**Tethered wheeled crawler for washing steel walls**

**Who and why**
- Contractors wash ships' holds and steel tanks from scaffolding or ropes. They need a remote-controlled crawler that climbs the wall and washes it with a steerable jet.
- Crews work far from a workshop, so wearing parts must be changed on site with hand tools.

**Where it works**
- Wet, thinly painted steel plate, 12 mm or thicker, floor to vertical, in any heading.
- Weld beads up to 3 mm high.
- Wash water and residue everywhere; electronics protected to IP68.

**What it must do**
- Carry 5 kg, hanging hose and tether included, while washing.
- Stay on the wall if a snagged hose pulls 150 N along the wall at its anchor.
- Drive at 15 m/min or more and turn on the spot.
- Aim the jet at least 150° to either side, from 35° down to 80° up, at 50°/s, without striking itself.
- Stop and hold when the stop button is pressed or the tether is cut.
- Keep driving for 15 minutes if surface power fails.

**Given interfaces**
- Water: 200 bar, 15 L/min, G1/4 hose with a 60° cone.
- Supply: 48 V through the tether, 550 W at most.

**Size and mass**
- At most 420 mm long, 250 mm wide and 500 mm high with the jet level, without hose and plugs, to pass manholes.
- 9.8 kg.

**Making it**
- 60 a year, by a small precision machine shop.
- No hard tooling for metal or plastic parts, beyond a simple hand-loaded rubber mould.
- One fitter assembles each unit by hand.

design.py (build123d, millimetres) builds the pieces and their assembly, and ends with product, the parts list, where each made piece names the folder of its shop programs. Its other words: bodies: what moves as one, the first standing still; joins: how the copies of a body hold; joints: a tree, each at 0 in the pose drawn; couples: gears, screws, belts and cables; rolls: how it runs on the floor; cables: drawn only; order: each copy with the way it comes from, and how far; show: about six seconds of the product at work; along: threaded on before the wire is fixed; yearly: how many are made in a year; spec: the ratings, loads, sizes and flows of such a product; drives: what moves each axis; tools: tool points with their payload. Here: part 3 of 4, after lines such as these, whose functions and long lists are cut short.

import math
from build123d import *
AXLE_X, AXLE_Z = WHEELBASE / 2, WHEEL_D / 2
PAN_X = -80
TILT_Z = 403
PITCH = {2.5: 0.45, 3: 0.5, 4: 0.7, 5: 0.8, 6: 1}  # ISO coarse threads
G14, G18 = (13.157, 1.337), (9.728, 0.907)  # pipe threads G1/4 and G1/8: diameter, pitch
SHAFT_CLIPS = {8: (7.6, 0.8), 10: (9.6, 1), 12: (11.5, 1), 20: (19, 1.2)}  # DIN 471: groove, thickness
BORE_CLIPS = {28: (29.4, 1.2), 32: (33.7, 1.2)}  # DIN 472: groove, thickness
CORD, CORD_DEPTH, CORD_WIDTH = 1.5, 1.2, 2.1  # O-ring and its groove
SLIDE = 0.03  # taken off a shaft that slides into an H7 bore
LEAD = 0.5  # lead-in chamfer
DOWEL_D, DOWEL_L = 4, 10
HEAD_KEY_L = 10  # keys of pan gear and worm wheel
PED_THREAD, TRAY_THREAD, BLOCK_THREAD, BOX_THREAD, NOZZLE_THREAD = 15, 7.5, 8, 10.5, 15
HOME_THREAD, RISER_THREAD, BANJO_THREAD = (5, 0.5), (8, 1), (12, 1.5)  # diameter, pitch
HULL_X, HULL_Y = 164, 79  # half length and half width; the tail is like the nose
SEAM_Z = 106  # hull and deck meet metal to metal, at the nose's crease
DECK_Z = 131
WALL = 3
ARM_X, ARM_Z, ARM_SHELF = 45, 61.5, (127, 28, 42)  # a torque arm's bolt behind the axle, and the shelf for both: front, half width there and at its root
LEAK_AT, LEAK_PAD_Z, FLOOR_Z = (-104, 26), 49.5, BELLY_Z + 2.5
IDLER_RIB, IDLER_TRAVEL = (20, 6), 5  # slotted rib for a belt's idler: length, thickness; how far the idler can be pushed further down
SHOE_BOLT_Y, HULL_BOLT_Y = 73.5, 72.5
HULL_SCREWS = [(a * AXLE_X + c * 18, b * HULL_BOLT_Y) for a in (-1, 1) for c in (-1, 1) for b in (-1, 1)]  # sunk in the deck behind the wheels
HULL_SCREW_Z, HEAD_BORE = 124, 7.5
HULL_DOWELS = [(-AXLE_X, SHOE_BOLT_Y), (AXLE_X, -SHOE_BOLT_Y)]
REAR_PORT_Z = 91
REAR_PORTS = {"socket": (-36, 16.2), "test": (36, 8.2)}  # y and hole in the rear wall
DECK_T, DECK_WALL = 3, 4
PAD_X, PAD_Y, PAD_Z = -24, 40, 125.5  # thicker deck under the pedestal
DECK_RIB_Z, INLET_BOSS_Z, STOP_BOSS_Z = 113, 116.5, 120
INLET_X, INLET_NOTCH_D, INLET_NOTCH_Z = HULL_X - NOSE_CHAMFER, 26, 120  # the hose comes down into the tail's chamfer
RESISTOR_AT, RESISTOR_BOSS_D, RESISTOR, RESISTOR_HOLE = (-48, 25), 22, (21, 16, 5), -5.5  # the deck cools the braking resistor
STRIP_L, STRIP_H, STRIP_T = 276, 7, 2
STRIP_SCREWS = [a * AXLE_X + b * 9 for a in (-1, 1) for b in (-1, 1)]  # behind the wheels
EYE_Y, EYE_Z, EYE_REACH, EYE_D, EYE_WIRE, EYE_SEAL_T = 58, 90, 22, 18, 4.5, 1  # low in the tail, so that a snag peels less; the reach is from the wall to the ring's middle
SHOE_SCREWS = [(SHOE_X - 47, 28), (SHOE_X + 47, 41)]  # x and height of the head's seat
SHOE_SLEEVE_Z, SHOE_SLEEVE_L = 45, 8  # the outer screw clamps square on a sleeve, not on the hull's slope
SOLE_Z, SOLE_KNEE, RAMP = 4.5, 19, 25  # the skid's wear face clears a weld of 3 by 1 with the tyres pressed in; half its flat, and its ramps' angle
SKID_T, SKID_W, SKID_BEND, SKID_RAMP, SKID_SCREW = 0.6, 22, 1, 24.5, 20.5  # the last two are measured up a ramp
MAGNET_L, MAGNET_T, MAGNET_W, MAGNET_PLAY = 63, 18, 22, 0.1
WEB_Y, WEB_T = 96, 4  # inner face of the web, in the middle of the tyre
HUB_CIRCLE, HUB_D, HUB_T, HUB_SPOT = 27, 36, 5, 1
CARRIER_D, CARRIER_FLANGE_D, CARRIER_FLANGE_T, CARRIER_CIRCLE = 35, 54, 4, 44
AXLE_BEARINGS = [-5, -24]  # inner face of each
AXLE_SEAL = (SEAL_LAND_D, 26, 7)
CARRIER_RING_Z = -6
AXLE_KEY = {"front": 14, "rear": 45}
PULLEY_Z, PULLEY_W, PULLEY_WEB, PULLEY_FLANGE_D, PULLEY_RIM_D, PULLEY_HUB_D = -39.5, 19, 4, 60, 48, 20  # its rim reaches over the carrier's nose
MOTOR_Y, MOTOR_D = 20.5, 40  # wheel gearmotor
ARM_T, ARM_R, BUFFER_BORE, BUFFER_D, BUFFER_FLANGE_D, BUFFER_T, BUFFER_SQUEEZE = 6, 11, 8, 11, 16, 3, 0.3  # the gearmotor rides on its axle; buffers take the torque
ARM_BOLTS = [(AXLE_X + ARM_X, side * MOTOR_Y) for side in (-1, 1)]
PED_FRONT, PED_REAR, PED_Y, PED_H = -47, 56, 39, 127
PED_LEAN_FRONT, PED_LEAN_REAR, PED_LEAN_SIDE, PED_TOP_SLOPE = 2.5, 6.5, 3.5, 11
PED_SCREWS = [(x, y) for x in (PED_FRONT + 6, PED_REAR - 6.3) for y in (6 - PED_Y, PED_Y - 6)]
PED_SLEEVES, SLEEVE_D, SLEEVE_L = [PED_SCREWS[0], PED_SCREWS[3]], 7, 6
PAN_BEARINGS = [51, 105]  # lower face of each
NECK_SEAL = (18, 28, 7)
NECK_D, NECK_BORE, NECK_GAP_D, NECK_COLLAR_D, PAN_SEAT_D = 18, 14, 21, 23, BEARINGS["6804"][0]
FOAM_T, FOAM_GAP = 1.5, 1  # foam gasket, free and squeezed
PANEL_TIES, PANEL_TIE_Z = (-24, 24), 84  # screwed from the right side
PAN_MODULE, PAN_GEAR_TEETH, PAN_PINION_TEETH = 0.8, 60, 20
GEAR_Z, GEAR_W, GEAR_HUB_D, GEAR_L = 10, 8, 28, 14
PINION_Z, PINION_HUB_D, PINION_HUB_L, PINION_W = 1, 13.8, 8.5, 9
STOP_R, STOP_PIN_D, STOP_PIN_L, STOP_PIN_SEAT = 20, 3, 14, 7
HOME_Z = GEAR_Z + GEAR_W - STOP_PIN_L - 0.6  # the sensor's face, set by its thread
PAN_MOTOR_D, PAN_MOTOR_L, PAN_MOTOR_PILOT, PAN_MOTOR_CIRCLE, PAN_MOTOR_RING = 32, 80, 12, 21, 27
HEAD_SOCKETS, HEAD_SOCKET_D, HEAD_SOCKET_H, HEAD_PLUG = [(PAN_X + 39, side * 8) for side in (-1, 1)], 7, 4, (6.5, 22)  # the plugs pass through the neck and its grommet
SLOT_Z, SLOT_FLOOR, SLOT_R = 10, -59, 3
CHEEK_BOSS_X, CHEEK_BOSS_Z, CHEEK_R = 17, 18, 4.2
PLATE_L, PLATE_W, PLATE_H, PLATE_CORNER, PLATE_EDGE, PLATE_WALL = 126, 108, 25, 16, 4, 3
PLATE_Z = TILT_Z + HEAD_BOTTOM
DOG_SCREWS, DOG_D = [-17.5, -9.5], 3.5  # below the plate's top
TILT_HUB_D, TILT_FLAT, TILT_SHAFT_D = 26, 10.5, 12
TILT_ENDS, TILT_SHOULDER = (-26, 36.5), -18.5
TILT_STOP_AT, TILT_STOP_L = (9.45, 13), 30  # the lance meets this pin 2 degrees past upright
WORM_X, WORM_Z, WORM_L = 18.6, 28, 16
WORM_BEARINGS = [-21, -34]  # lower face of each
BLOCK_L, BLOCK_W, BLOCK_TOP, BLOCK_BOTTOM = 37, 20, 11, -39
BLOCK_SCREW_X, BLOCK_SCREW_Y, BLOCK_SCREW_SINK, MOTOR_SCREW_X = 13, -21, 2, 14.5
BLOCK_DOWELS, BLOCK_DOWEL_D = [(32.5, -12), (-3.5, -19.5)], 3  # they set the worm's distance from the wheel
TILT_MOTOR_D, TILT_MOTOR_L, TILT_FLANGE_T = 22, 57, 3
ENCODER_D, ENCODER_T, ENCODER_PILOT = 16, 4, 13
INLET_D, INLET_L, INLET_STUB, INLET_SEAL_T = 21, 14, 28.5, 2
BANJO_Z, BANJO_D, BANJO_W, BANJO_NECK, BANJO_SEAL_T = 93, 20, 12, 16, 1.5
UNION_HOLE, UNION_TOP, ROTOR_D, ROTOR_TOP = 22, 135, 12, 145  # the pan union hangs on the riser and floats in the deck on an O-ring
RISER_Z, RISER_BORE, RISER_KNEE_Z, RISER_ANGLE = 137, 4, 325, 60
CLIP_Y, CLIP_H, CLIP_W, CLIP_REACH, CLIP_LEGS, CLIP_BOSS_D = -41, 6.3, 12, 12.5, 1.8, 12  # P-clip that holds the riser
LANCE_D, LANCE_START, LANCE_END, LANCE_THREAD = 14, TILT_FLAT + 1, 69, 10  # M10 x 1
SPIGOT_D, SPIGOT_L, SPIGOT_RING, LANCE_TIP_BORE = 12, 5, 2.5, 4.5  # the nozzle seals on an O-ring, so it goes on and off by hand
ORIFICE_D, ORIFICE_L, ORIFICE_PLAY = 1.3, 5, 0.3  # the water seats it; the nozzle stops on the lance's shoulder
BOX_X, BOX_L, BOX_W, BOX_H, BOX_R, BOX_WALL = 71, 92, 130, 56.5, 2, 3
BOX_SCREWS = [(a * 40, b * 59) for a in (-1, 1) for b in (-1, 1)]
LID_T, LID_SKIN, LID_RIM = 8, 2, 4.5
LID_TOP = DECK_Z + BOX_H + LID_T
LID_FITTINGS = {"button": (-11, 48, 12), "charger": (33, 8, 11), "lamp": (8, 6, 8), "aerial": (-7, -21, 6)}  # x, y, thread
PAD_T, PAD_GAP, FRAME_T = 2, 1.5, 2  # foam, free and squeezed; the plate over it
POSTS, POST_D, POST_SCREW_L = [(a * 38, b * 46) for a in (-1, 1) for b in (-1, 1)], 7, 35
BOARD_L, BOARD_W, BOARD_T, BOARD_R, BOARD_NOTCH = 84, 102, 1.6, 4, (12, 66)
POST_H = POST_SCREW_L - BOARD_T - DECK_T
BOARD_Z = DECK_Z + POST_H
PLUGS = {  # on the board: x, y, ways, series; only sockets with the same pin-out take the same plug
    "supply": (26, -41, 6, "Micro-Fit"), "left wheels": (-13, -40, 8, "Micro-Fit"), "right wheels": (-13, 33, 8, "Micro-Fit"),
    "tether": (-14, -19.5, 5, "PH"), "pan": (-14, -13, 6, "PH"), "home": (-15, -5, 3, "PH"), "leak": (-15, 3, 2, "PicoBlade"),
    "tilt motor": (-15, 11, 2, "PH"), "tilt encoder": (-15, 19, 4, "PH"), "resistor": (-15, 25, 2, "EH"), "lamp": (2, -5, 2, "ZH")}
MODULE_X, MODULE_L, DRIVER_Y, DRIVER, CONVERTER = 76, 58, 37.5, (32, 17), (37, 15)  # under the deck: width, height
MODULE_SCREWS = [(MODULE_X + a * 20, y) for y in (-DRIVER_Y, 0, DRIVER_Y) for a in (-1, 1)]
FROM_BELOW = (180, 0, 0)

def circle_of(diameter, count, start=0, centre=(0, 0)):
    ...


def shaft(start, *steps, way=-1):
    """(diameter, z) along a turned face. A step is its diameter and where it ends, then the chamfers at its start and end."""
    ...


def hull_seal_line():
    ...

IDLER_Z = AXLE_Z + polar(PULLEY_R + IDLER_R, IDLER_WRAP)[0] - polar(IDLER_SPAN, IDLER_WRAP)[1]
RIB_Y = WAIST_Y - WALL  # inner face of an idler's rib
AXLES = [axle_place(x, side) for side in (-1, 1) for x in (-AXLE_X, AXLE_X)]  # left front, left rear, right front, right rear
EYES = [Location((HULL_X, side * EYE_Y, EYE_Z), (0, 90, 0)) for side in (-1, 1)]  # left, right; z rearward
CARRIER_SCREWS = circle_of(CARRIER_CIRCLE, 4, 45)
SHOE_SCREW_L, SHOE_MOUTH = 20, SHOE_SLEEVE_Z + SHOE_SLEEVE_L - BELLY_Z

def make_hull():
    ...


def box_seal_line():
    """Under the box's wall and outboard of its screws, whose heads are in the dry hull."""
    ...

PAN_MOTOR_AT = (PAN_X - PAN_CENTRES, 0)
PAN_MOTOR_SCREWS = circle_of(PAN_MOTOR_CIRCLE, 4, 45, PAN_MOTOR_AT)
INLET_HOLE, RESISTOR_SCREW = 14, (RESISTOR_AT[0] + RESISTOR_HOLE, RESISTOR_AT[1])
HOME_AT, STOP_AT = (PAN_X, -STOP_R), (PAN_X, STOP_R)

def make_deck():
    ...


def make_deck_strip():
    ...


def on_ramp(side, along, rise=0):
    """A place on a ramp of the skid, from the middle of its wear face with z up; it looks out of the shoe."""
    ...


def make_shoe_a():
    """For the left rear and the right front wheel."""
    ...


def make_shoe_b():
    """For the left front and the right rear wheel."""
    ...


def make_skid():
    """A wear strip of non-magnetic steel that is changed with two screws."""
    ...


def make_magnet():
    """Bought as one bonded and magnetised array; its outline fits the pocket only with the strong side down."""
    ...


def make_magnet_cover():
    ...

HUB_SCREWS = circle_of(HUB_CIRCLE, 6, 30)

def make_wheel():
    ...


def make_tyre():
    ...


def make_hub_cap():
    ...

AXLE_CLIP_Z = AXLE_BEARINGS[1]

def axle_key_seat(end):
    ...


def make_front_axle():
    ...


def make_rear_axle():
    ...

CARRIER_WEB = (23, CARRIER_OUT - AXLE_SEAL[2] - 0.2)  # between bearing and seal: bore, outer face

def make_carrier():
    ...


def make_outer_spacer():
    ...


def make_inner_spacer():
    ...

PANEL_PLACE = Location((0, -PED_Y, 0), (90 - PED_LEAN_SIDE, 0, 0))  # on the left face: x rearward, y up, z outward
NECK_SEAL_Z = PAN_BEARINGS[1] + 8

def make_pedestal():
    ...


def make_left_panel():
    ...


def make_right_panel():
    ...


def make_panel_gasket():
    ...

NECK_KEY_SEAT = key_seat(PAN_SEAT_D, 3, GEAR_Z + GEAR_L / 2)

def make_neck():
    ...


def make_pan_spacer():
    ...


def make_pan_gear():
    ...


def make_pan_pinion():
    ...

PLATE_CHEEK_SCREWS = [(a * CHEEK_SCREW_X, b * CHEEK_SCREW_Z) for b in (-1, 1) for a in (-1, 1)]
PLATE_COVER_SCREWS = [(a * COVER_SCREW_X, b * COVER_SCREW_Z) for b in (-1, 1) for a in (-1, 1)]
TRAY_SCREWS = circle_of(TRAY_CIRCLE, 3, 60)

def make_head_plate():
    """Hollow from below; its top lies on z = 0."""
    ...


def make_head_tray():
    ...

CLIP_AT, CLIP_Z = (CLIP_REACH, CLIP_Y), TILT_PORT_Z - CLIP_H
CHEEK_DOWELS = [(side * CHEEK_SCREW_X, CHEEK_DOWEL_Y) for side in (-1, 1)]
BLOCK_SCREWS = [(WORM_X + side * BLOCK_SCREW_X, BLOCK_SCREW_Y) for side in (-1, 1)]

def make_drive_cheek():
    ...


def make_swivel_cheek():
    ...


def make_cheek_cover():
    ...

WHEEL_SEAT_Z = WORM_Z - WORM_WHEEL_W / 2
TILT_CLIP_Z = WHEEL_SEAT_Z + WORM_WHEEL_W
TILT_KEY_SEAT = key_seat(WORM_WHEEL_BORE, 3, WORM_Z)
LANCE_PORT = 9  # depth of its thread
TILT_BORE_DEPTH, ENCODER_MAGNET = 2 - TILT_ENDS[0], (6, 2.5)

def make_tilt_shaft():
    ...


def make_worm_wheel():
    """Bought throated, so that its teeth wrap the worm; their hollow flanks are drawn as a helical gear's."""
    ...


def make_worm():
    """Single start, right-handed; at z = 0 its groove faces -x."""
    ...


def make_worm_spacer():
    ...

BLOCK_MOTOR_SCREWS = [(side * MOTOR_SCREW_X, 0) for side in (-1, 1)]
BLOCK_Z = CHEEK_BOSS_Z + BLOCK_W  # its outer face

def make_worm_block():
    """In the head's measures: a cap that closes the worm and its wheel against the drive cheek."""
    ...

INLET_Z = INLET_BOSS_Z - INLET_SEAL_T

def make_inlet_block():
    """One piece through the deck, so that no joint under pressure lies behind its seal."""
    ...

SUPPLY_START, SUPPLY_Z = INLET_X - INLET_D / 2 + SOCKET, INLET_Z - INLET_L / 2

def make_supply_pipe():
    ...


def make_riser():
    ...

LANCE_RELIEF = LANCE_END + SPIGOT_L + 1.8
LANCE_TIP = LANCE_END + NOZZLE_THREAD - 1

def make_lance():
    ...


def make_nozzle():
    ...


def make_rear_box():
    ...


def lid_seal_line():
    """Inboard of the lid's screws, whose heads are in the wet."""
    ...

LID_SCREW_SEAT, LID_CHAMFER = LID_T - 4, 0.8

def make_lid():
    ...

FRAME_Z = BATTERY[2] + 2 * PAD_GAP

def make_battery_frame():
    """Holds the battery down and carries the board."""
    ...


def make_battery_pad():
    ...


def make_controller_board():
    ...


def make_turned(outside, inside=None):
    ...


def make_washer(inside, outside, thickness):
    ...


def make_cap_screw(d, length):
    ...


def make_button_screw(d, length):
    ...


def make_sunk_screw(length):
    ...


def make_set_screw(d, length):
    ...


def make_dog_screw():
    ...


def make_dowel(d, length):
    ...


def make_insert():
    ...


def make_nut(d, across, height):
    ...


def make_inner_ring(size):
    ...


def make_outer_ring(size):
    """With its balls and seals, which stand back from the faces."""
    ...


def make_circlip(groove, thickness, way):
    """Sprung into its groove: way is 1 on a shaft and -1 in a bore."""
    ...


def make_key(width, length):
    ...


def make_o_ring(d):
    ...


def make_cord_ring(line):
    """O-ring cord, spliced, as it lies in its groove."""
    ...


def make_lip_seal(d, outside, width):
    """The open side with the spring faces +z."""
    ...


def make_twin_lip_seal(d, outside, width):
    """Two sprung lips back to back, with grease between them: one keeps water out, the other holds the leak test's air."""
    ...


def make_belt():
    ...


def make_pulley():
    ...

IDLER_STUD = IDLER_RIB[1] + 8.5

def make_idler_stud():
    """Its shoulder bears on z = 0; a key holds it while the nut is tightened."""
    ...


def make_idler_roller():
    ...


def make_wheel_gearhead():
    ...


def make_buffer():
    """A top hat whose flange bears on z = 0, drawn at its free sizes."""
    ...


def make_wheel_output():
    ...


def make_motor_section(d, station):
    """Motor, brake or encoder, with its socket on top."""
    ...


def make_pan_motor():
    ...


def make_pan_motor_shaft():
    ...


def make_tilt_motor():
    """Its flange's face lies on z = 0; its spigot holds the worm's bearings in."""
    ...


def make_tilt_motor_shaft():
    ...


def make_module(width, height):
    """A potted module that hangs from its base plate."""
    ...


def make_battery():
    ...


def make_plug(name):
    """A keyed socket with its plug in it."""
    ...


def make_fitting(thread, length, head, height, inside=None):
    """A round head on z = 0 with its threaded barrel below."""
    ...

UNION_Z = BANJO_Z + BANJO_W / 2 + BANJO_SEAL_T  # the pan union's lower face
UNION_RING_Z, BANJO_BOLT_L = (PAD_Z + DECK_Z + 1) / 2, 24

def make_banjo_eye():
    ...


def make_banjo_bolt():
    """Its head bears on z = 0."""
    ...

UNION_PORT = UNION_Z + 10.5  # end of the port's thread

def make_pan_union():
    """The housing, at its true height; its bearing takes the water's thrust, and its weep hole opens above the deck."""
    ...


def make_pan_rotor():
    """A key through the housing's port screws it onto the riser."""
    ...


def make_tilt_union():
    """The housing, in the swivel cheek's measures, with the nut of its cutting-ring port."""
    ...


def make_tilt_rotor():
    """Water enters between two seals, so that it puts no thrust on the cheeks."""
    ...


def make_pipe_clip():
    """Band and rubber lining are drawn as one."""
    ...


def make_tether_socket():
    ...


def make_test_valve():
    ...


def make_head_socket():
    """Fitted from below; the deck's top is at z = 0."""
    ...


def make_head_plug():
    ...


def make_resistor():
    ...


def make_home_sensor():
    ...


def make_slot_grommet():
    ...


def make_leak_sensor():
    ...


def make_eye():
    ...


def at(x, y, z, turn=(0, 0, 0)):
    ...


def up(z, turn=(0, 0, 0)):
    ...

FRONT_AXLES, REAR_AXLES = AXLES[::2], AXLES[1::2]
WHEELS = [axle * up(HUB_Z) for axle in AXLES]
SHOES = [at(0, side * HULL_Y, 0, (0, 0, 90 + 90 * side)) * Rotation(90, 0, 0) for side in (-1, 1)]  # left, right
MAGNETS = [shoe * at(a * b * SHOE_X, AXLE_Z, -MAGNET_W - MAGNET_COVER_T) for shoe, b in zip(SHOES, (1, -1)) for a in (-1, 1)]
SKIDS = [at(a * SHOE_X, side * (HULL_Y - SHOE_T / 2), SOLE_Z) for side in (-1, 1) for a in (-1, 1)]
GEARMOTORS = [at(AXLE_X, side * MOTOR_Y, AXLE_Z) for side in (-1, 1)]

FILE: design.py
BELT_Y = HULL_Y + PULLEY_Z + PULLEY_W / 2
IDLERS = [at(0, side * RIB_Y, IDLER_Z, (90 * side, 0, 0)) for side in (-1, 1)]  # z inward
ARMS = [at(x, y, ARM_Z) for x, y in ARM_BOLTS]
ARM_GRIP = ARM_T + 2 * BUFFER_T
PEDESTAL = at(PAN_X, 0, DECK_Z)
PAN_MOTOR = at(*PAN_MOTOR_AT, PAD_Z)
PINION_TURN = Rotation(0, 0, 180 / PAN_PINION_TEETH)
PLATE = at(PAN_X, 0, PLATE_Z)
DRIVE_SIDE = at(PAN_X, 0, TILT_Z, (90, 0, 0))
WATER_SIDE = DRIVE_SIDE * Rotation(0, 180, 0)
WORM = DRIVE_SIDE * at(WORM_X, 0, WORM_Z, (-90, 0, 0))
JET = at(PAN_X, 0, TILT_Z, (0, -90, 0))
CLIP = WATER_SIDE * at(0, CLIP_Y, CLIP_Z)
BOX = at(BOX_X, 0, DECK_Z)
LID = at(BOX_X, 0, LID_TOP)
PORTS = {name: at(HULL_X, y, REAR_PORT_Z, (0, 90, 0)) for name, (y, d) in REAR_PORTS.items()}
FITTINGS = {name: LID * at(x, y, 0) for name, (x, y, thread) in LID_FITTINGS.items()}


def plug_place(name):
    return at(BOX_X + PLUGS[name][0], PLUGS[name][1], BOARD_Z + BOARD_T)


def copies(piece, places):
    return [place * piece for place in places]


def heads_up(frame, points, z):
    return [frame * at(x, y, z) for x, y in points]


def heads_down(frame, points, z):
    return [frame * at(x, y, z, FROM_BELOW) for x, y in points]


if __name__ == "__main__":
    origin = Location()
    assembly = Compound(children=[
        origin * make_hull(),  # Hull-1
        up(SEAM_Z + CORD_DEPTH / 2) * make_cord_ring(hull_seal_line()),  # Hull seal-1
        origin * make_deck(),  # Deck-1
        *copies(make_dowel(DOWEL_D, DOWEL_L), heads_up(origin, HULL_DOWELS, SEAM_Z - DOWEL_L / 2)),  # Hull dowel
        *copies(make_cap_screw(4, 25), heads_up(origin, HULL_SCREWS, HULL_SCREW_Z)),  # Hull screw
        *copies(make_deck_strip(), [at(0, side * (HULL_Y - STRIP_T), DECK_Z - STRIP_H / 2, (-90 * side, 0, 0)) for side in (-1, 1)]),  # Deck strip
        *copies(make_button_screw(2.5, 6), [at(x, side * HULL_Y, DECK_Z - STRIP_H / 2, (-90 * side, 0, 0)) for side in (-1, 1) for x in STRIP_SCREWS]),  # Strip screw
        *copies(make_eye(), [eye * up(EYE_SEAL_T) for eye in EYES]),  # Eye
        *copies(make_washer(8.7, 14, EYE_SEAL_T), EYES),  # Eye seal
        *copies(make_nut(8, 13, 4), [eye * up(-WALL - 4) for eye in EYES]),  # Eye nut
        PORTS["socket"] * make_tether_socket(),  # Tether socket-1
        PORTS["socket"] * up(-WALL - 2.8) * make_nut(16, 19, 2.8),  # Socket nut-1
        PORTS["test"] * make_test_valve(),  # Test valve-1
        PORTS["test"] * up(-WALL - 4) * make_nut(8, 13, 4),  # Valve nut-1
        at(*LEAK_AT, LEAK_PAD_Z) * make_leak_sensor(),  # Leak sensor-1
        at(*LEAK_AT, LEAK_PAD_Z + 2.5) * make_cap_screw(3, 6),  # Sensor screw-1
        # Magnet shoes
        *copies(make_shoe_a(), SHOES),  # Shoe A
        *copies(make_shoe_b(), SHOES),  # Shoe B
        *copies(make_magnet(), MAGNETS),  # Magnet
        *copies(make_magnet_cover(), [place * up(MAGNET_W) for place in MAGNETS]),  # Magnet cover
        *copies(make_cap_screw(4, SHOE_SCREW_L), [at(a * x, b * SHOE_BOLT_Y, seat, FROM_BELOW) for b in (-1, 1) for a in (-1, 1) for x, seat in SHOE_SCREWS]),  # Shoe screw
        *copies(make_washer(4.3, SLEEVE_D - 0.1, SHOE_SLEEVE_L), [at(a * SHOE_SCREWS[1][0], b * SHOE_BOLT_Y, SHOE_SLEEVE_Z) for b in (-1, 1) for a in (-1, 1)]),  # Shoe sleeve
        *copies(make_skid(), SKIDS),  # Skid
        *copies(make_button_screw(3, 5), [skid * on_ramp(side, SKID_SCREW) for skid in SKIDS for side in (-1, 1)]),  # Skid screw
        # Wheel drives
        *copies(make_wheel_gearhead(), GEARMOTORS),  # Wheel gearhead
        *copies(make_motor_section(MOTOR_D, 2), GEARMOTORS),  # Wheel motor
        *copies(make_motor_section(MOTOR_D - 1, 3), GEARMOTORS),  # Wheel brake
        *copies(make_motor_section(MOTOR_D - 4, 4), GEARMOTORS),  # Wheel encoder
        *copies(make_wheel_output(), [axle * up(2 * (MOTOR_Y - HULL_Y) - PULLEY_Z) for axle in REAR_AXLES]),  # Wheel output
        *copies(make_buffer(), [arm * place for arm in ARMS for place in (up(BUFFER_T, FROM_BELOW), up(BUFFER_T + ARM_T))]),  # Arm buffer
        *copies(make_washer(5.3, BUFFER_BORE, ARM_GRIP), ARMS),  # Arm sleeve
        *copies(make_washer(5.3, 15, 1), [arm * up(ARM_GRIP) for arm in ARMS]),  # Arm washer
        *copies(make_cap_screw(5, 20), [arm * up(ARM_GRIP + 1) for arm in ARMS]),  # Arm bolt
        *copies(make_belt(), [at(0, side * BELT_Y, AXLE_Z, (90, 0, 0)) for side in (-1, 1)]),  # Belt
        *copies(make_pulley(), [axle * up(PULLEY_Z) for axle in AXLES]),  # Pulley
        *copies(make_idler_stud(), IDLERS),  # Idler stud
        *copies(make_idler_roller(), [idler * up(LEAD) for idler in IDLERS]),  # Idler roller
        *copies(make_washer(6.4, 12, 1.6), [idler * up(-IDLER_RIB[1], FROM_BELOW) for idler in IDLERS]),  # Idler washer
        *copies(make_nut(6, 10, 5.2), [idler * up(-IDLER_RIB[1] - 1.6, FROM_BELOW) for idler in IDLERS]),  # Idler nut
        *copies(make_carrier(), AXLES),  # Carrier
        *copies(make_cap_screw(4, 10), [place for axle in AXLES for place in heads_up(axle, CARRIER_SCREWS, CARRIER_FLANGE_T)]),  # Carrier screw
        *copies(make_o_ring(32.5), [axle * up(CARRIER_RING_Z) for axle in AXLES]),  # Carrier O-ring
        *copies(make_twin_lip_seal(*AXLE_SEAL), [axle * up(CARRIER_WEB[1]) for axle in AXLES]),  # Axle seal
        *copies(make_outer_ring("6001"), [axle * up(z) for axle in AXLES for z in AXLE_BEARINGS]),  # Axle bearing outer
        *copies(make_inner_ring("6001"), [axle * up(z) for axle in AXLES for z in AXLE_BEARINGS]),  # Axle bearing inner
        *copies(make_outer_spacer(), [axle * up(AXLE_CLIP_Z + 8) for axle in AXLES]),  # Outer spacer
        *copies(make_inner_spacer(), [axle * up(AXLE_CLIP_Z + 8) for axle in AXLES]),  # Inner spacer
        *copies(make_circlip(*BORE_CLIPS[28], -1), [axle * up(AXLE_CLIP_Z - 1.2) for axle in AXLES]),  # Carrier circlip
        *copies(make_front_axle(), FRONT_AXLES),  # Front axle
        *copies(make_rear_axle(), REAR_AXLES),  # Rear axle
        *copies(make_circlip(*SHAFT_CLIPS[12], 1), [axle * up(AXLE_CLIP_Z - 1) for axle in AXLES] + [axle * up(PULLEY_Z - 1) for axle in FRONT_AXLES]),  # Axle circlip
        *copies(make_key(4, AXLE_KEY["front"]), [axle * axle_key_seat("front").location for axle in FRONT_AXLES]),  # Front key
        *copies(make_key(4, AXLE_KEY["rear"]), [axle * axle_key_seat("rear").location for axle in REAR_AXLES]),  # Rear key
        *copies(make_wheel(), WHEELS),  # Wheel
        *copies(make_tyre(), [Location(wheel.position, (90, 0, 0)) for wheel in WHEELS]),  # Tyre
        *copies(make_button_screw(4, 8), [place for wheel in WHEELS for place in heads_up(wheel, HUB_SCREWS, WEB_T - HUB_SPOT)]),  # Wheel screw
        *copies(make_hub_cap(), [wheel * up(WEB_T) for wheel in WHEELS]),  # Hub cap
        # Supply line
        at(INLET_X, 0, INLET_Z) * make_inlet_block(),  # Inlet block-1
        at(INLET_X, 0, INLET_Z) * make_washer(13.7, 20.6, INLET_SEAL_T),  # Inlet seal-1
        at(INLET_X, 0, INLET_NOTCH_Z) * make_nut(G14[0], 17, 4),  # Inlet nut-1
        at(SUPPLY_START, 0, SUPPLY_Z) * Rotation(0, 0, 180) * Rotation(-90, 0, 0) * make_supply_pipe(),  # Supply pipe-1
        at(PAN_X, 0, BANJO_Z) * make_banjo_eye(),  # Banjo eye-1
        *copies(make_washer(12.7, 18, BANJO_SEAL_T), [at(PAN_X, 0, z - BANJO_SEAL_T) for z in (UNION_Z, BANJO_Z - BANJO_W / 2)]),  # Banjo seal
        at(PAN_X, 0, BANJO_Z - BANJO_W / 2 - BANJO_SEAL_T) * make_banjo_bolt(),  # Banjo bolt-1
        at(PAN_X, 0, 0) * make_pan_union(),  # Pan union-1
        at(PAN_X, 0, 0) * make_pan_rotor(),  # Pan union rotor-1
        at(PAN_X, 0, UNION_RING_Z) * make_o_ring(19.5),  # Union O-ring-1
        # Pedestal and pan drive
        PEDESTAL * make_pedestal(),  # Pedestal-1
        *copies(make_washer(5.3, SLEEVE_D - SLIDE, SLEEVE_L), heads_up(PEDESTAL, PED_SLEEVES, -SLEEVE_L / 2)),  # Locating sleeve
        *copies(make_washer(5.7, 10, 1), heads_up(PEDESTAL, PED_SCREWS, PAD_Z - DECK_Z - 1) + [at(*HOME_AT, PAD_Z - 1)]),  # Screw seal
        *copies(make_cap_screw(5, 20), heads_down(PEDESTAL, PED_SCREWS, PAD_Z - DECK_Z - 1)),  # Pedestal screw
        PEDESTAL * make_left_panel(),  # Left panel-1
        PEDESTAL * make_right_panel(),  # Right panel-1
        PEDESTAL * PANEL_PLACE * up((FOAM_GAP - FOAM_T) / 2) * make_panel_gasket(),  # Panel gasket-1
        PEDESTAL * at(0, PED_Y, 0, (90 + PED_LEAN_SIDE, 0, 0)) * up(-(FOAM_GAP + FOAM_T) / 2) * make_panel_gasket(),  # Panel gasket-2
        *copies(make_insert(), [PEDESTAL * at(x, 0, PANEL_TIE_Z, (-90, 0, 0)) for x in PANEL_TIES]),  # Panel insert
        *copies(make_cap_screw(3, 10), [PEDESTAL * at(x, 5, PANEL_TIE_Z, (-90, 0, 0)) for x in PANEL_TIES]),  # Panel screw
        PEDESTAL * up(NECK_SEAL_Z + NECK_SEAL[2], FROM_BELOW) * make_lip_seal(*NECK_SEAL),  # Neck seal-1
        *copies(make_outer_ring("6804"), [PEDESTAL * up(z) for z in PAN_BEARINGS]),  # Pan bearing outer
        *copies(make_inner_ring("6804"), [PEDESTAL * up(z) for z in PAN_BEARINGS]),  # Pan bearing inner
        PEDESTAL * up(PAN_BEARINGS[0] - 1.2) * make_circlip(*BORE_CLIPS[32], -1),  # Pan circlip-1

        PEDESTAL * up(PAN_BEARINGS[0] + 7) * make_pan_spacer(),  # Pan spacer-1
        PEDESTAL * make_neck(),  # Neck-1
        PEDESTAL * make_slot_grommet(),  # Slot grommet-1
        PEDESTAL * NECK_KEY_SEAT.location * make_key(3, HEAD_KEY_L),  # Head key-1
        PEDESTAL * up(GEAR_Z) * make_pan_gear(),  # Pan gear-1
        *copies(make_circlip(*SHAFT_CLIPS[20], 1), [PEDESTAL * up(z, (0, 0, 180)) for z in (GEAR_Z + GEAR_L, GEAR_Z - 1.2)]),  # Gear circlip
        *copies(make_dowel(STOP_PIN_D, STOP_PIN_L), [PEDESTAL * at(0, -STOP_R, GEAR_Z + GEAR_W - STOP_PIN_L), at(*STOP_AT, DECK_Z - STOP_PIN_SEAT)]),  # Stop pin
        PAN_MOTOR * make_pan_motor(),  # Pan motor-1
        PAN_MOTOR * PINION_TURN * make_pan_motor_shaft(),  # Pan motor shaft-1
        PAN_MOTOR * up(CORD_DEPTH / 2) * make_o_ring(PAN_MOTOR_RING),  # Motor O-ring-1
        *copies(make_sunk_screw(10), heads_up(origin, PAN_MOTOR_SCREWS, DECK_Z)),  # Pan motor screw
        at(*PAN_MOTOR_AT, DECK_Z + PINION_Z) * PINION_TURN * make_pan_pinion(),  # Pan pinion-1
        at(*PAN_MOTOR_AT, DECK_Z + PINION_Z) * PINION_TURN * at(-6.5, 0, PINION_HUB_L / 2, (0, -90, 0)) * make_set_screw(4, 4),  # Pinion screw-1
        at(*HOME_AT, DECK_Z + HOME_Z) * make_home_sensor(),  # Home sensor-1
        at(*HOME_AT, PAD_Z - 3.5) * make_nut(5, 8, 2.5),  # Sensor nut-1
        *copies(make_head_socket(), heads_up(origin, HEAD_SOCKETS, DECK_Z)),  # Head socket
        *copies(make_nut(HEAD_SOCKET_D, 9, 2), heads_up(origin, HEAD_SOCKETS, DECK_Z)),  # Head socket nut
        *copies(make_head_plug(), heads_up(origin, HEAD_SOCKETS, DECK_Z + HEAD_SOCKET_H)),  # Head plug
        # Head
        PLATE * make_head_plate(),  # Head plate-1
        PLATE * up(-PLATE_H) * make_head_tray(),  # Head tray-1
        *copies(make_button_screw(3, 8), heads_down(PLATE, TRAY_SCREWS, -PLATE_H)),  # Tray screw
        *copies(make_dog_screw(), [PLATE * at((NECK_D - SLIDE) / 2 + 8.2, 0, z, (0, 90, 0)) for z in DOG_SCREWS]),  # Dog screw
        DRIVE_SIDE * make_drive_cheek(),  # Drive cheek-1
        WATER_SIDE * make_swivel_cheek(),  # Swivel cheek-1
        *copies(make_dowel(DOWEL_D, DOWEL_L), heads_up(DRIVE_SIDE, CHEEK_DOWELS, -DOWEL_L / 2)),  # Cheek dowel
        DRIVE_SIDE * at(*TILT_STOP_AT, -TILT_STOP_L / 2) * make_dowel(DOWEL_D, TILT_STOP_L),  # Tilt stop-1
        *copies(make_cap_screw(4, 10), heads_down(PLATE, PLATE_CHEEK_SCREWS, -PLATE_WALL)),  # Cheek screw
        *copies(make_cheek_cover(), [DRIVE_SIDE, WATER_SIDE]),  # Cheek cover
        *copies(make_insert(), heads_down(PLATE, PLATE_COVER_SCREWS, 0)),  # Cover insert
        *copies(make_cap_screw(3, 8), heads_down(PLATE, PLATE_COVER_SCREWS, -PLATE_WALL)),  # Cover screw
        *copies(make_outer_ring("6901"), [side * up(SLOT_Z) for side in (DRIVE_SIDE, WATER_SIDE)]),  # Tilt bearing outer
        *copies(make_inner_ring("6901"), [side * up(SLOT_Z) for side in (DRIVE_SIDE, WATER_SIDE)]),  # Tilt bearing inner
        DRIVE_SIDE * make_tilt_shaft(),  # Tilt shaft-1
        DRIVE_SIDE * TILT_KEY_SEAT.location * make_key(3, HEAD_KEY_L),  # Head key-2
        DRIVE_SIDE * up(WHEEL_SEAT_Z) * make_worm_wheel(),  # Worm wheel-1
        DRIVE_SIDE * up(TILT_CLIP_Z) * make_circlip(*SHAFT_CLIPS[10], 1),  # Tilt circlip-1
        DRIVE_SIDE * up(TILT_ENDS[1] - ENCODER_MAGNET[1]) * make_turned(shaft(0, ENCODER_MAGNET)),  # Encoder magnet-1
        DRIVE_SIDE * up(BLOCK_Z) * make_turned(shaft(-1, (ENCODER_PILOT - 0.05, 0), (ENCODER_D, ENCODER_T))),  # Tilt encoder-1
        WORM * make_worm(),  # Worm-1
        DRIVE_SIDE * make_worm_block(),  # Worm block-1
        *copies(make_dowel(BLOCK_DOWEL_D, DOWEL_L), heads_up(DRIVE_SIDE, BLOCK_DOWELS, CHEEK_BOSS_Z - DOWEL_L / 2)),  # Block dowel
        *copies(make_outer_ring("688"), [WORM * up(z) for z in WORM_BEARINGS]),  # Worm bearing outer
        *copies(make_inner_ring("688"), [WORM * up(z) for z in WORM_BEARINGS]),  # Worm bearing inner
        WORM * up(WORM_BEARINGS[1] + 5) * make_worm_spacer(),  # Worm spacer-1
        WORM * up(WORM_BEARINGS[1] - 0.8) * make_circlip(*SHAFT_CLIPS[8], 1),  # Worm circlip-1
        WORM * up(BLOCK_BOTTOM) * make_tilt_motor(),  # Tilt motor-1
        WORM * up(BLOCK_BOTTOM) * make_tilt_motor_shaft(),  # Tilt motor shaft-1
        *copies(make_cap_screw(3, 10), heads_down(WORM, BLOCK_MOTOR_SCREWS, BLOCK_BOTTOM - TILT_FLANGE_T)),  # Tilt motor screw
        *copies(make_cap_screw(4, 25), heads_up(DRIVE_SIDE, BLOCK_SCREWS, BLOCK_Z - BLOCK_SCREW_SINK)),  # Block screw
        at(PAN_X, 0, RISER_Z, (0, -90, 0)) * make_riser(),  # Riser-1
        CLIP * make_pipe_clip(),  # Pipe clip-1
        CLIP * at(CLIP_REACH, 0, CLIP_LEGS) * make_cap_screw(5, 10),  # Clip screw-1
        WATER_SIDE * make_tilt_union(),  # Tilt union-1
        WATER_SIDE * make_tilt_rotor(),  # Tilt union rotor-1
        JET * make_lance(),  # Lance-1
        JET * up(TILT_FLAT) * make_washer(10.2, 13.5, 1),  # Sealing ring-1
        JET * up(LANCE_END + SPIGOT_RING) * make_o_ring(9.5),  # Nozzle O-ring-1
        JET * up(LANCE_TIP + ORIFICE_PLAY) * make_washer(ORIFICE_D, LANCE_THREAD - 1.1, ORIFICE_L),  # Orifice-1
        JET * up(LANCE_END) * make_nozzle(),  # Nozzle-1
        # Rear box and electrics
        BOX * make_rear_box(),  # Rear box-1
        up(DECK_Z - CORD_DEPTH / 2) * make_cord_ring(box_seal_line()),  # Box seal-1
        BOX * up(BOX_H + CORD_DEPTH / 2) * make_cord_ring(lid_seal_line()),  # Lid seal-1
        *copies(make_cap_screw(4, 12), heads_down(BOX, BOX_SCREWS, -DECK_T)),  # Box screw
        LID * up(-LID_T) * make_lid(),  # Lid-1
        *copies(make_cap_screw(4, 12), heads_up(LID, BOX_SCREWS, LID_SCREW_SEAT - LID_T)),  # Lid screw
        FITTINGS["button"] * make_fitting(12, 18, 14, 1.5),  # Power button-1
        FITTINGS["charger"] * make_fitting(11, 12, 15, 2),  # Charging socket-1
        FITTINGS["lamp"] * make_fitting(8, 14, 9.5, 1.5),  # Status lamp-1
        FITTINGS["aerial"] * make_fitting(6, 8, 18, 2),  # Aerial-1
        FITTINGS["button"] * up(-LID_SKIN - 2) * make_nut(12, 14, 2),  # Button nut-1
        FITTINGS["charger"] * up(-LID_SKIN - 2) * make_nut(11, 14, 2),  # Charging nut-1
        FITTINGS["lamp"] * up(-LID_SKIN - 2) * make_nut(8, 10, 2),  # Lamp nut-1
        FITTINGS["aerial"] * up(-LID_SKIN - 2) * make_nut(6, 8, 2),  # Aerial nut-1
        BOX * up(PAD_GAP) * make_battery(),  # Battery-1
        *copies(make_battery_pad(), [BOX * up(z) for z in (FRAME_Z - PAD_T, 0)]),  # Battery pad
        BOX * make_battery_frame(),  # Battery frame-1
        BOX * up(POST_H) * make_controller_board(),  # Controller board-1
        *copies(make_cap_screw(3, POST_SCREW_L), heads_up(BOX, POSTS, POST_H + BOARD_T)),  # Board screw
        plug_place("supply") * make_plug("supply"),  # Supply plug-1
        *copies(make_plug("left wheels"), map(plug_place, ("left wheels", "right wheels"))),  # Driver plug
        plug_place("tether") * make_plug("tether"),  # Tether plug-1
        plug_place("pan") * make_plug("pan"),  # Pan plug-1
        plug_place("home") * make_plug("home"),  # Home plug-1
        plug_place("tilt encoder") * make_plug("tilt encoder"),  # Encoder plug-1
        plug_place("tilt motor") * make_plug("tilt motor"),  # Two-way plug-1
        plug_place("resistor") * make_plug("resistor"),  # Resistor plug-1
        plug_place("lamp") * make_plug("lamp"),  # Lamp plug-1
        plug_place("leak") * make_plug("leak"),  # Leak plug-1
        *copies(make_module(*DRIVER), [at(MODULE_X, side * DRIVER_Y, DECK_Z - DECK_T) for side in (-1, 1)]),  # Wheel driver
        at(MODULE_X, 0, DECK_Z - DECK_T) * make_module(*CONVERTER),  # Converter-1
        *copies(make_sunk_screw(8), heads_up(origin, MODULE_SCREWS, DECK_Z)),  # Module screw
        at(*RESISTOR_AT, STOP_BOSS_Z) * make_resistor(),  # Braking resistor-1
        at(*RESISTOR_SCREW, STOP_BOSS_Z - RESISTOR[2], FROM_BELOW) * make_cap_screw(3, 10),  # Resistor screw-1
    ])


# ================================================================ The product
def named(name, *numbers):
    return [f"{name}-{n}" for n in numbers]


def first(name, count, start=1):
    return named(name, *range(start, start + count))


def made(name, material, finish, **more):
    return {name: {"folder": name.lower().replace(" ", "_"), "material": material, "finish": finish, **more}}


def bought(names, what, finish=None, material=None, grams=None, **more):
    entry = {"bought": what, "finish": finish, "material": material, "grams": grams, **more}
    return {name: {key: value for key, value in entry.items() if value} for name in names.split(", ")}


def screw(names, size, finish="stainless steel"):
    return bought(names, size, finish, INOX)


def male(d, pitch, start, end, at=(0, 0)):
    return {"male": True, "d": d, "pitch": pitch, "from": [*at, start], "to": [*at, end]}


def female(d, pitch, start, end, at=(0, 0)):
    return {**male(d, pitch, start, end, at), "male": False}


def panel_nut(name, d, pitch, across, height):
    return bought(name, f"thin panel nut M{d}x{pitch}, hexagon {across}, {height} thick", "steel", "stainless steel 316", threads=[female(d, pitch, 0, height)])


ALU, SHEET, INOX, NBR = "aluminium 6061-T6", "aluminium 5052-H32", "stainless steel 316", "rubber NBR"
STRONG_INOX = "stainless steel 420"
BLACK, GREY, ORANGE = "#242426 anodised aluminium", "#3c3c3e anodised aluminium", "#ff9408 paint"
WHEEL_UNIT = "brushless gear motor 24 V 90 W, planetary and hollow-shaft bevel gearbox 80:1, shaft-mounted with torque arm, with brake and encoder"
PAN_UNIT = "DC planetary gear motor 24 V 10 W 231:1, sealed shaft, with encoder"
IDLER = "belt idler 32 x 16.5 on two sealed ball bearings, with stud M6"
PAN_UNION = "rotary union, straight, 5 bore, M12x1.5 to M8x1, 350 bar, with ball bearings, PTFE seal and weep hole"
TILT_UNION = "rotary union, 90 degrees, 5 bore, cutting ring 8 to G1/8, 350 bar, pressure-balanced, with ball bearing and PTFE seals"
TILT_UNIT = "DC planetary gear motor 24 V 12 W 12:1, IP68"
MODULE_THREADS = [female(3, PITCH[3], 0, -6.5, (x - MODULE_X, 0)) for x, y in MODULE_SCREWS[:2]]

PIECES = {
    **made("Hull", ALU, GREY), **made("Deck strip", SHEET, "aluminium"),
    **made("Deck", ALU, GREY, threads=[female(*HOME_THREAD, DECK_Z, PAD_Z, HOME_AT)]),
    **made("Shoe A", ALU, GREY), **made("Shoe B", ALU, GREY), **made("Magnet cover", SHEET, BLACK), **made("Skid", INOX, "blackened stainless steel"),
    **made("Wheel", ALU, "aluminium"), **made("Tyre", NBR, "black rubber"), **made("Carrier", ALU, BLACK),  # tyres of 80 Shore A
    **made("Hub cap", ALU, BLACK), **made("Outer spacer", ALU, BLACK), **made("Inner spacer", INOX, "stainless steel"),
    **made("Front axle", STRONG_INOX, "stainless steel"), **made("Rear axle", STRONG_INOX, "stainless steel"),
    **made("Inlet block", INOX, "stainless steel", threads=[male(*G14, INLET_STUB, 3)]), **made("Supply pipe", INOX, "stainless steel"),
    **made("Pedestal", "aluminium A356", "#242426 paint"), **made("Left panel", "PA12", ORANGE), **made("Right panel", "PA12", ORANGE),
    **made("Panel gasket", "foam", "black foam"), **made("Neck", "aluminium 7075-T6", GREY),
    **made("Pan spacer", ALU, BLACK), **made("Pan gear", "aluminium 7075-T6", "#55524a anodised aluminium"), **made("Pan pinion", STRONG_INOX, "stainless steel"),
    **made("Head plate", ALU, BLACK), **made("Head tray", SHEET, BLACK), **made("Drive cheek", ALU, BLACK), **made("Swivel cheek", ALU, BLACK),
    **made("Cheek cover", "PA12", "#242426 paint"),
    **made("Tilt shaft", INOX, "stainless steel", threads=[male(*G18, TILT_ENDS[0], TILT_SHOULDER - 1.5),
                                                            {"male": False, "d": LANCE_THREAD, "pitch": 1, "from": [-TILT_FLAT, 0, 0], "to": [LANCE_PORT - TILT_FLAT, 0, 0]}]),
    **made("Worm", "stainless steel 420", "stainless steel"), **made("Worm block", ALU, BLACK), **made("Worm spacer", ALU, BLACK),
    **made("Riser", INOX, "stainless steel", threads=[{"male": True, "d": RISER_THREAD[0], "pitch": RISER_THREAD[1], "from": [0, 0, 0], "to": [ROTOR_TOP - RISER_Z + 2, 0, 0]}]),
    **made("Lance", INOX, "polished stainless steel", threads=[male(LANCE_THREAD, 1, LANCE_START - 8, LANCE_START - 1.8), male(LANCE_THREAD, 1, LANCE_RELIEF, LANCE_TIP)]),
    **made("Nozzle", INOX, "polished stainless steel", threads=[female(LANCE_THREAD, 1, SPIGOT_L + LEAD, NOZZLE_THREAD)]),
    **made("Rear box", ALU, BLACK), **made("Lid", ALU, "#ffc000 paint"),
    **made("Battery frame", "PA12", "grey plastic"), **made("Battery pad", "foam", "black foam"), **made("Controller board", "FR4", "green"),

    **screw("Hull screw", "ISO4762 M4x25", "blackened stainless steel"), **screw("Shoe screw", "ISO4762 M4x20"),
    **screw("Box screw, Lid screw", "ISO4762 M4x12"), **screw("Carrier screw, Cheek screw", "ISO4762 M4x10"), **screw("Clip screw", "ISO4762 M5x10"),
    **screw("Wheel screw", "ISO7380 M4x8", "blackened stainless steel"), **screw("Skid screw", "ISO7380 M3x5", "blackened stainless steel"),
    **screw("Pedestal screw, Arm bolt", "ISO4762 M5x20"),
    **screw("Sensor screw", "ISO4762 M3x6"), **screw("Cover screw", "ISO4762 M3x8"), **screw("Board screw", f"ISO4762 M3x{POST_SCREW_L}"),
    **screw("Panel screw, Tilt motor screw, Resistor screw", "ISO4762 M3x10"), **screw("Block screw", "ISO4762 M4x25"),
    **screw("Strip screw", "ISO7380 M2.5x6"), **screw("Tray screw", "ISO7380 M3x8"),
    **screw("Pan motor screw", "ISO10642 M3x10"), **screw("Module screw", "ISO10642 M3x8"),
    **screw("Pinion screw", "ISO4026 M4x4"), **screw("Idler nut", "ISO4032 M6"), **screw("Idler washer", "ISO7089 M6"),
    **bought("Arm washer", "large washer ISO 7093 M5, 5.3 x 15 x 1", "steel", INOX), **bought("Arm sleeve", "spacer sleeve 8 x 5.3 x 12", "steel", INOX),
    **bought("Arm buffer", "top-hat buffer bush 8 x 11, flange 16, 90 Shore A", "black rubber", NBR),
    **bought("Pipe clip", "P-clip 8 mm, band 12 wide, rubber-lined stainless steel, M5", "steel", INOX, 6),
    **bought("Tilt stop", f"ISO2338 4x{TILT_STOP_L}"), **bought("Block dowel", "ISO2338 3x10"),
    **bought("Dog screw", "dog-point set screw ISO 4028 M5 x 10", "steel", INOX, threads=[male(5, 0.8, 0, -8.2)]),
    **bought("Hull dowel, Cheek dowel", "ISO2338 4x10"), **bought("Stop pin", f"hardened dowel pin 3 m6 x {STOP_PIN_L}, stainless, ISO 8734", "steel", "stainless steel 420"),
    **bought("Locating sleeve", "hollow dowel 7 x 5.3 x 6", "steel", INOX), **bought("Shoe sleeve", "spacer sleeve 7 x 4.3 x 8", "steel", INOX),
    **bought("Panel insert, Cover insert", "INSERT M3x4"),
    **bought("Eye", "eye screw M8 x 10, 18 across", "polished stainless steel", INOX, threads=[male(8, 1.25, 0, -10)]),
    **bought("Eye seal", "bonded seal M8, 8.7 x 14 x 1, nitrile", "steel", INOX), **panel_nut("Eye nut", 8, 1.25, 13, 4),
    **bought("Axle bearing outer, Axle bearing inner", "BEARING 6001"), **bought("Pan bearing outer, Pan bearing inner", "BEARING 6804", "stainless steel", "stainless steel 420"),
    **bought("Tilt bearing outer, Tilt bearing inner", "BEARING 6901", "stainless steel", "stainless steel 420"), **bought("Worm bearing outer, Worm bearing inner", "BEARING 688", "stainless steel", "stainless steel 420"),
    **bought("Carrier circlip", "bore circlip DIN 472 28 x 1.2, groove 29.4 x 1.3", "steel", "spring steel", flexible=True),
    **bought("Pan circlip", "bore circlip DIN 472 32 x 1.2, groove 33.7 x 1.3", "steel", "stainless spring steel 301", flexible=True),
    **bought("Axle circlip", "shaft circlip DIN 471 12 x 1, groove 11.5 x 1.1", "steel", "spring steel", flexible=True),
    **bought("Gear circlip", "shaft circlip DIN 471 20 x 1.2, groove 19 x 1.3", "steel", "stainless spring steel 301", flexible=True),
    **bought("Tilt circlip", "shaft circlip DIN 471 10 x 1, groove 9.6 x 1.1", "steel", "stainless spring steel 301", flexible=True),
    **bought("Worm circlip", "shaft circlip DIN 471 8 x 0.8, groove 7.6 x 0.9", "steel", "stainless spring steel 301", flexible=True),
    **bought("Front key", f"parallel key DIN6885 A 4 x 4 x {AXLE_KEY['front']}", "steel", "steel C45"),
    **bought("Rear key", f"parallel key DIN6885 A 4 x 4 x {AXLE_KEY['rear']}", "steel", "steel C45"),
    **bought("Head key", f"parallel key DIN6885 A 3 x 3 x {HEAD_KEY_L}", "steel", INOX),
    **bought("Carrier O-ring", "ORING 32.5x1.5"), **bought("Union O-ring", "ORING 19.5x1.5"), **bought("Motor O-ring", "ORING 27x1.5"),
    **bought("Nozzle O-ring", "ORING 9.5x1.5"),  # 90 Shore A, for 200 bar
    **bought("Hull seal, Box seal, Lid seal", "O-ring cord 1.5, nitrile 70 Shore A, spliced to length", "black rubber", NBR),
    **bought("Axle seal", "rotary shaft seal 15 x 26 x 7, type DC with two sprung lips, nbr", "black rubber", NBR, 5), **bought("Neck seal", "rotary shaft seal 18 x 28 x 7, type A, nbr", "black rubber", NBR, 5),
    # A bonded seal's ring and lip are drawn as one washer
    **bought("Inlet seal", "stainless bonded seal G1/4, 13.7 x 20.6 x 2, nitrile, 400 bar", "steel", INOX),
    **bought("Sealing ring", "flat sealing ring DIN 7603 10 x 13.5 x 1, copper, for M10", "copper", "copper"),
    **bought("Banjo seal", "stainless bonded seal M12, 12.7 x 18 x 1.5, nitrile, 400 bar", "steel", INOX), **bought("Screw seal", "bonded seal M5, 5.7 x 10 x 1, nitrile", "steel", INOX),
    **bought("Banjo eye", "weld-on banjo eye M12 for tube 8, stainless, 400 bar", "steel", INOX),
    **bought("Banjo bolt", "banjo bolt M12x1.5 x 24, stainless, 400 bar", "steel", INOX, threads=[male(*BANJO_THREAD, BANJO_BOLT_L, BANJO_W + BANJO_SEAL_T)]),
    **bought("Inlet nut", "back nut G1/4, hexagon 17, 4 thick", "steel", INOX, threads=[female(*G14, 0, 4)]),
    **bought("Pan union", PAN_UNION, "steel", INOX, 60, threads=[female(*BANJO_THREAD, UNION_Z, UNION_PORT)]),
    **bought("Pan union rotor", PAN_UNION, "steel", INOX, 23, threads=[female(*RISER_THREAD, ROTOR_TOP, RISER_Z - 1)]),
    **bought("Tilt union", TILT_UNION, "steel", INOX, 80), **bought("Tilt union rotor", TILT_UNION, "steel", INOX, 22, threads=[female(*G18, -TILT_SHOULDER, 1.5 - TILT_ENDS[0])]),
    **bought("Orifice", "ceramic jet insert 1.3 mm", "white ceramic", "ceramic", 1),
    **bought("Tether socket", "bulkhead socket M16 with its O-ring, 8 ways, 48 V 16 A, IP68", "steel", INOX, 27, threads=[male(16, 1.5, 0, -12)]),
    **bought("Test valve", "leak test and relief valve M8, 0.3 bar, with cap and seal", "steel", INOX, threads=[male(8, 1, 0, -9)]),
    **bought("Slot grommet", "oval rubber grommet 9 x 20", "black rubber", NBR),
    **bought("Head socket", "M5 panel socket, rear-mounted, barrel M7x0.75, with its O-ring, 4 ways, 1 A, IP68", "nickel", "brass", 4,
             threads=[male(HEAD_SOCKET_D, 0.75, HEAD_SOCKET_H, -1), female(5, 0.5, HEAD_SOCKET_H, -1)]),
    **bought("Head plug", "M5 cable plug, moulded on, 4 ways, 1 A, IP68", "black plastic", "TPU", 2, threads=[male(5, 0.5, 0, -3.5)]),
    **panel_nut("Socket nut", 16, 1.5, 19, 2.8), **panel_nut("Valve nut", 8, 1, 13, 4), **panel_nut("Head socket nut", HEAD_SOCKET_D, 0.75, 9, 2), **panel_nut("Sensor nut", 5, 0.5, 8, 2.5),
    **panel_nut("Button nut", 12, 0.75, 14, 2), **panel_nut("Charging nut", 11, 1, 14, 2), **panel_nut("Lamp nut", 8, 0.75, 10, 2), **panel_nut("Aerial nut", 6, 0.75, 8, 2),
    **bought("Power button", "latching push button 12 mm, 24 V 2 A, IP68", "steel", INOX, 8, threads=[male(12, 0.75, 0, -18)]),
    **bought("Charging socket", "capped charging socket M11, 30 V 3 A, IP68", "steel", INOX, 7, threads=[male(11, 1, 0, -12)]),
    **bought("Status lamp", "panel indicator M8, 24 V 0.3 W, IP68", "steel", INOX, 3, threads=[male(8, 0.75, 0, -14)]),
    **bought("Aerial", "button aerial 868 MHz, stud M6, IP68", "light grey plastic", "ABS", 4, threads=[male(6, 0.75, 0, -8)]),
    **bought("Magnet", "Halbach magnet array 63 x 18 x 22, seven N52M segments each magnetised 45 degrees on from the last, bonded, epoxy-coated", "nickel", "neodymium", 175),
    **bought("Worm wheel", "throated worm wheel, module 1, 25 teeth, for a single right-hand start, 12 wide, bore 10, keyway", "bronze", "phosphor bronze"),
    **bought("Encoder magnet", "MAGNET 6x2.5"),  # magnetised across its diameter
    **bought("Belt", "timing belt 5MGT (GT3), 15 wide, endless, 550 long, 110 teeth", "black rubber", "rubber CR", 33, flexible=True),
    **bought("Pulley", "timing pulley 5MGT, 36 teeth, 15 mm belt, webbed, bore 12, keyway", "aluminium", "aluminium 7075-T6"),
    **bought("Idler stud", IDLER, "steel", "stainless steel 304", threads=[male(6, 1, -IDLER_STUD, -2)]), **bought("Idler roller", IDLER, "aluminium", ALU, 36),
    **bought("Wheel gearhead", WHEEL_UNIT, "aluminium", ALU, 450), **bought("Wheel output", WHEEL_UNIT, "steel", "steel C45", 55),
    **bought("Wheel motor", WHEEL_UNIT, "black paint", "mild steel S235", 275), **bought("Wheel brake", WHEEL_UNIT, "steel", "mild steel S235", 70),
    **bought("Wheel encoder", WHEEL_UNIT, "black plastic", "ABS", 15),
    **bought("Pan motor", PAN_UNIT, "steel", "mild steel S235", 200, threads=[female(3, 0.5, 0, -6, at) for at in circle_of(PAN_MOTOR_CIRCLE, 4, 45)]),
    **bought("Pan motor shaft", PAN_UNIT, "steel", "stainless steel 420", 7),
    **bought("Tilt motor", TILT_UNIT, "steel", "stainless steel 304", 100), **bought("Tilt motor shaft", TILT_UNIT, "steel", "stainless steel 420", 2),
    **bought("Tilt encoder", "absolute magnetic encoder 16 x 5, 12 bit, 3.3 V, potted, IP68", "aluminium", ALU),
    **bought("Home sensor", "inductive sensor M5, 24 V, NPN open collector, range 1.5, IP68", "steel", "stainless steel 304", 5, threads=[male(5, 0.5, 0, -26)]),
    **bought("Leak sensor", "leak sensor, two electrodes, 3.3 V", "black plastic", "ABS", 2),
    **bought("Wheel driver", "brushless servo driver module 24 V, 5 A, 10 A peak, CAN, with safe torque off that also drops its brake output", "aluminium", ALU, 45, threads=MODULE_THREADS),
    **bought("Converter", "DC-DC converter module 48 V to 24 V, 600 W", "black plastic", ALU, 90, threads=MODULE_THREADS),
    **bought("Braking resistor", "thick-film power resistor 15 ohm, 100 W on a heat sink, insulated", "black plastic", "ceramic", 5),
    **bought("Battery", "lithium-ion battery pack 6S1P 18650, 21.6 V 3 Ah, 30 A, with protection, thermistor, changeover and on/off input", "blue plastic", "PVC", 330),
    **bought("Supply plug", "Micro-Fit 3.0 socket and plug, 6 ways, 8.5 A a way", "black plastic", "PA6", 3),
    **bought("Driver plug", "Micro-Fit 3.0 socket and plug, 8 ways, 8.5 A a way", "black plastic", "PA6", 4),
    **{name: piece for name, key in (("Tether", "tether"), ("Pan", "pan"), ("Home", "home"), ("Encoder", "tilt encoder"), ("Two-way", "tilt motor"))
       for name, piece in bought(f"{name} plug", f"JST PH socket and plug, {PLUGS[key][2]} ways, 2 A", "white plastic", "PA6", 1).items()},
    **bought("Resistor plug", "JST EH socket and plug, 2 ways, 3 A", "white plastic", "PA6", 1),
    **bought("Lamp plug", "JST ZH socket and plug, 2 ways, 1 A", "white plastic", "PA6", 0.2),
    **bought("Leak plug", "Molex PicoBlade socket and plug, 2 ways, 1 A", "white plastic", "PA6", 0.2),
}

WHEEL_NAMES = ["left front wheel", "left rear wheel", "right front wheel", "right rear wheel"]
X, Y, Z = [1, 0, 0], [0, 1, 0], [0, 0, 1]
FRONT, LEFT, BELOW = [-1, 0, 0], [0, -1, 0], [0, 0, -1]
OUTWARD = [LEFT, LEFT, Y, Y]


def axle_of(n):
    """The axle of the nth wheel, and its key."""
    end = "Front" if n % 2 else "Rear"
    return f"{end} axle-{(n + 1) // 2}", f"{end} key-{(n + 1) // 2}"


def wheel_body(n):
    inner_end = f"Axle circlip-{4 + (n + 1) // 2}" if n % 2 else f"Wheel output-{n // 2}"
    return [*axle_of(n), inner_end, *first("Axle bearing inner", 2, 2 * n - 1), *first("Wheel screw", 6, 6 * n - 5),
            *[f"{name}-{n}" for name in ("Inner spacer", "Wheel", "Tyre", "Hub cap", "Pulley", "Axle circlip")]]


def ones(names):
    return [f"{name}-1" for name in names.split(", ")]


def twos(names):
    return [copy for name in names.split(", ") for copy in first(name, 2)]


BODIES = {
    "hull": ["Hull-1"],  # the belts stay with the hull
    **{name: wheel_body(n) for n, name in enumerate(WHEEL_NAMES, 1)},
    "left idler": ["Idler roller-1"], "right idler": ["Idler roller-2"],
    "pinion": ones("Pan motor shaft, Pan pinion, Pinion screw"),
    "head": ones("Neck, Slot grommet, Head key, Pan gear, Stop pin, Head plate, Head tray, Drive cheek, Swivel cheek, Tilt stop, Tilt encoder, Worm block, Worm spacer, "
                 "Tilt motor, Riser, Pan union rotor, Pipe clip, Clip screw, Tilt union")
    + twos("Gear circlip, Pan bearing inner, Dog screw, Cheek dowel, Cheek cover, Tilt bearing outer, Worm bearing outer, Tilt motor screw, Block screw, Block dowel")
    + first("Tray screw", 3) + first("Cheek screw", 4) + first("Cover insert", 4) + first("Cover screw", 4),
    "worm": ones("Worm, Worm circlip, Tilt motor shaft") + twos("Worm bearing inner"),
    "nozzle": ["Head key-2"] + ones("Tilt shaft, Tilt union rotor, Worm wheel, Tilt circlip, Encoder magnet, Sealing ring, Lance, Nozzle O-ring, Orifice, Nozzle") + twos("Tilt bearing inner"),
}

SHOE_NAMES = ["Shoe B-1", "Shoe A-1", "Shoe A-2", "Shoe B-2"]
PLUG_NAMES = ones("Supply plug, Tether plug, Pan plug, Home plug, Encoder plug, Two-way plug, Resistor plug, Lamp plug, Leak plug") + twos("Driver plug")

# Screws go in with medium threadlocker, and the threads of the unions' rotors with thread sealant.
JOINS = [
    *[[dowel, "Hull-1", "press"] for dowel in twos("Hull dowel")], *[[dowel, "Drive cheek-1", "press"] for dowel in [*twos("Cheek dowel, Block dowel"), "Tilt stop-1"]],
    ["Stop pin-1", "Pan gear-1", "press"], ["Stop pin-2", "Deck-1", "press"], ["Neck seal-1", "Pedestal-1", "press"],
    *[[f"Tilt bearing outer-{n}", cheek, "press"] for n, cheek in enumerate(ones("Drive cheek, Swivel cheek"), 1)],
    *[join for n, shoe in enumerate(SHOE_NAMES, 1) for join in (
        *[[piece, shoe, "glue"] for piece in (f"Magnet-{n}", f"Magnet cover-{n}")], *[[f"{piece}-{n}", f"Wheel-{n}", "glue"] for piece in ("Tyre", "Hub cap")],
        [f"Axle seal-{n}", f"Carrier-{n}", "press"])],
    ["Home sensor-1", "Deck-1", "glue"],  # thread sealant
    *[[ring, shaft_copy, "glue"] for name, shaft_copy in (("Pan", "Neck-1"), ("Worm", "Worm-1")) for ring in twos(f"{name} bearing inner")],  # retaining compound
    ["Slot grommet-1", "Neck-1", "glue"], ["Encoder magnet-1", "Tilt shaft-1", "glue"], ["Tilt encoder-1", "Worm block-1", "glue"],
    ["Battery pad-1", "Battery frame-1", "glue"], ["Battery pad-2", "Deck-1", "glue"],
    *[[insert, "Left panel-1", "press"] for insert in twos("Panel insert")],  # the inserts are knurled and melted in
    *[[f"Cover insert-{n}", f"Cheek cover-{(n + 1) // 2}", "press"] for n in (1, 2, 3, 4)],
    *[[fitting, "Supply pipe-1", "weld"] for fitting in ones("Inlet block, Banjo eye")],
    ["Pipe clip-1", "Riser-1", "clamp"], ["Tilt union-1", "Riser-1", "crimp"],  # the union's nut closes its cutting ring on the tube
    *[[plug, "Controller board-1", "solder"] for plug in PLUG_NAMES],  # only the socket is soldered, and its plug pulls out
]


# ---------------------------------------------------------------- Order of assembly
def put(copies, way=None, travel=30, **more):
    step = {"put": [copies] if isinstance(copies, str) else copies, **more}
    return {**step, "from": way, "travel": travel} if way else step


def group(name, *steps):
    return {"group": name, "steps": list(steps)}


def bearing(name, n):
    return [f"{name} bearing outer-{n}", f"{name} bearing inner-{n}"]


def cartridge(n):
    out, (axle, key) = OUTWARD[n - 1], axle_of(n)
    inward = [-c for c in out]
    return group(f"cartridge {n}", put(f"Carrier-{n}"), put(f"Carrier O-ring-{n}", inward), put(f"Axle seal-{n}", out), put(axle, out, 100),
                 put(bearing("Axle", 2 * n - 1), inward, 85), put([f"Outer spacer-{n}", f"Inner spacer-{n}"], inward, 80), put(bearing("Axle", 2 * n), inward, 65),
                 put([f"Carrier circlip-{n}", f"Axle circlip-{n}"], inward, 60), put(key, path=[[3, 0, 0], [60 * c for c in inward]]))


def shoe_steps(n):
    out = OUTWARD[n - 1]
    screws = [put(f"Skid screw-{2 * n - 1 + k}", [side * math.sin(math.radians(RAMP)), 0, -math.cos(math.radians(RAMP))]) for k, side in enumerate((-1, 1))]
    return [group(f"shoe {n}", put(SHOE_NAMES[n - 1]), put(f"Skid-{n}", BELOW), *screws, put(f"Magnet-{n}", out), put(f"Magnet cover-{n}", out), put(f"Shoe sleeve-{n}", Z)),
            put(f"@shoe {n}", BELOW, 50), put(first("Shoe screw", 2, 2 * n - 1), BELOW, 70)]


def wheel_steps(n):
    out = OUTWARD[n - 1]
    return [group(f"wheel {n}", put(f"Wheel-{n}"), put(f"Tyre-{n}", out, 40), put(f"Hub cap-{n}", out)), put(f"@wheel {n}", out, 40), put(first("Wheel screw", 6, 6 * n - 5), out)]
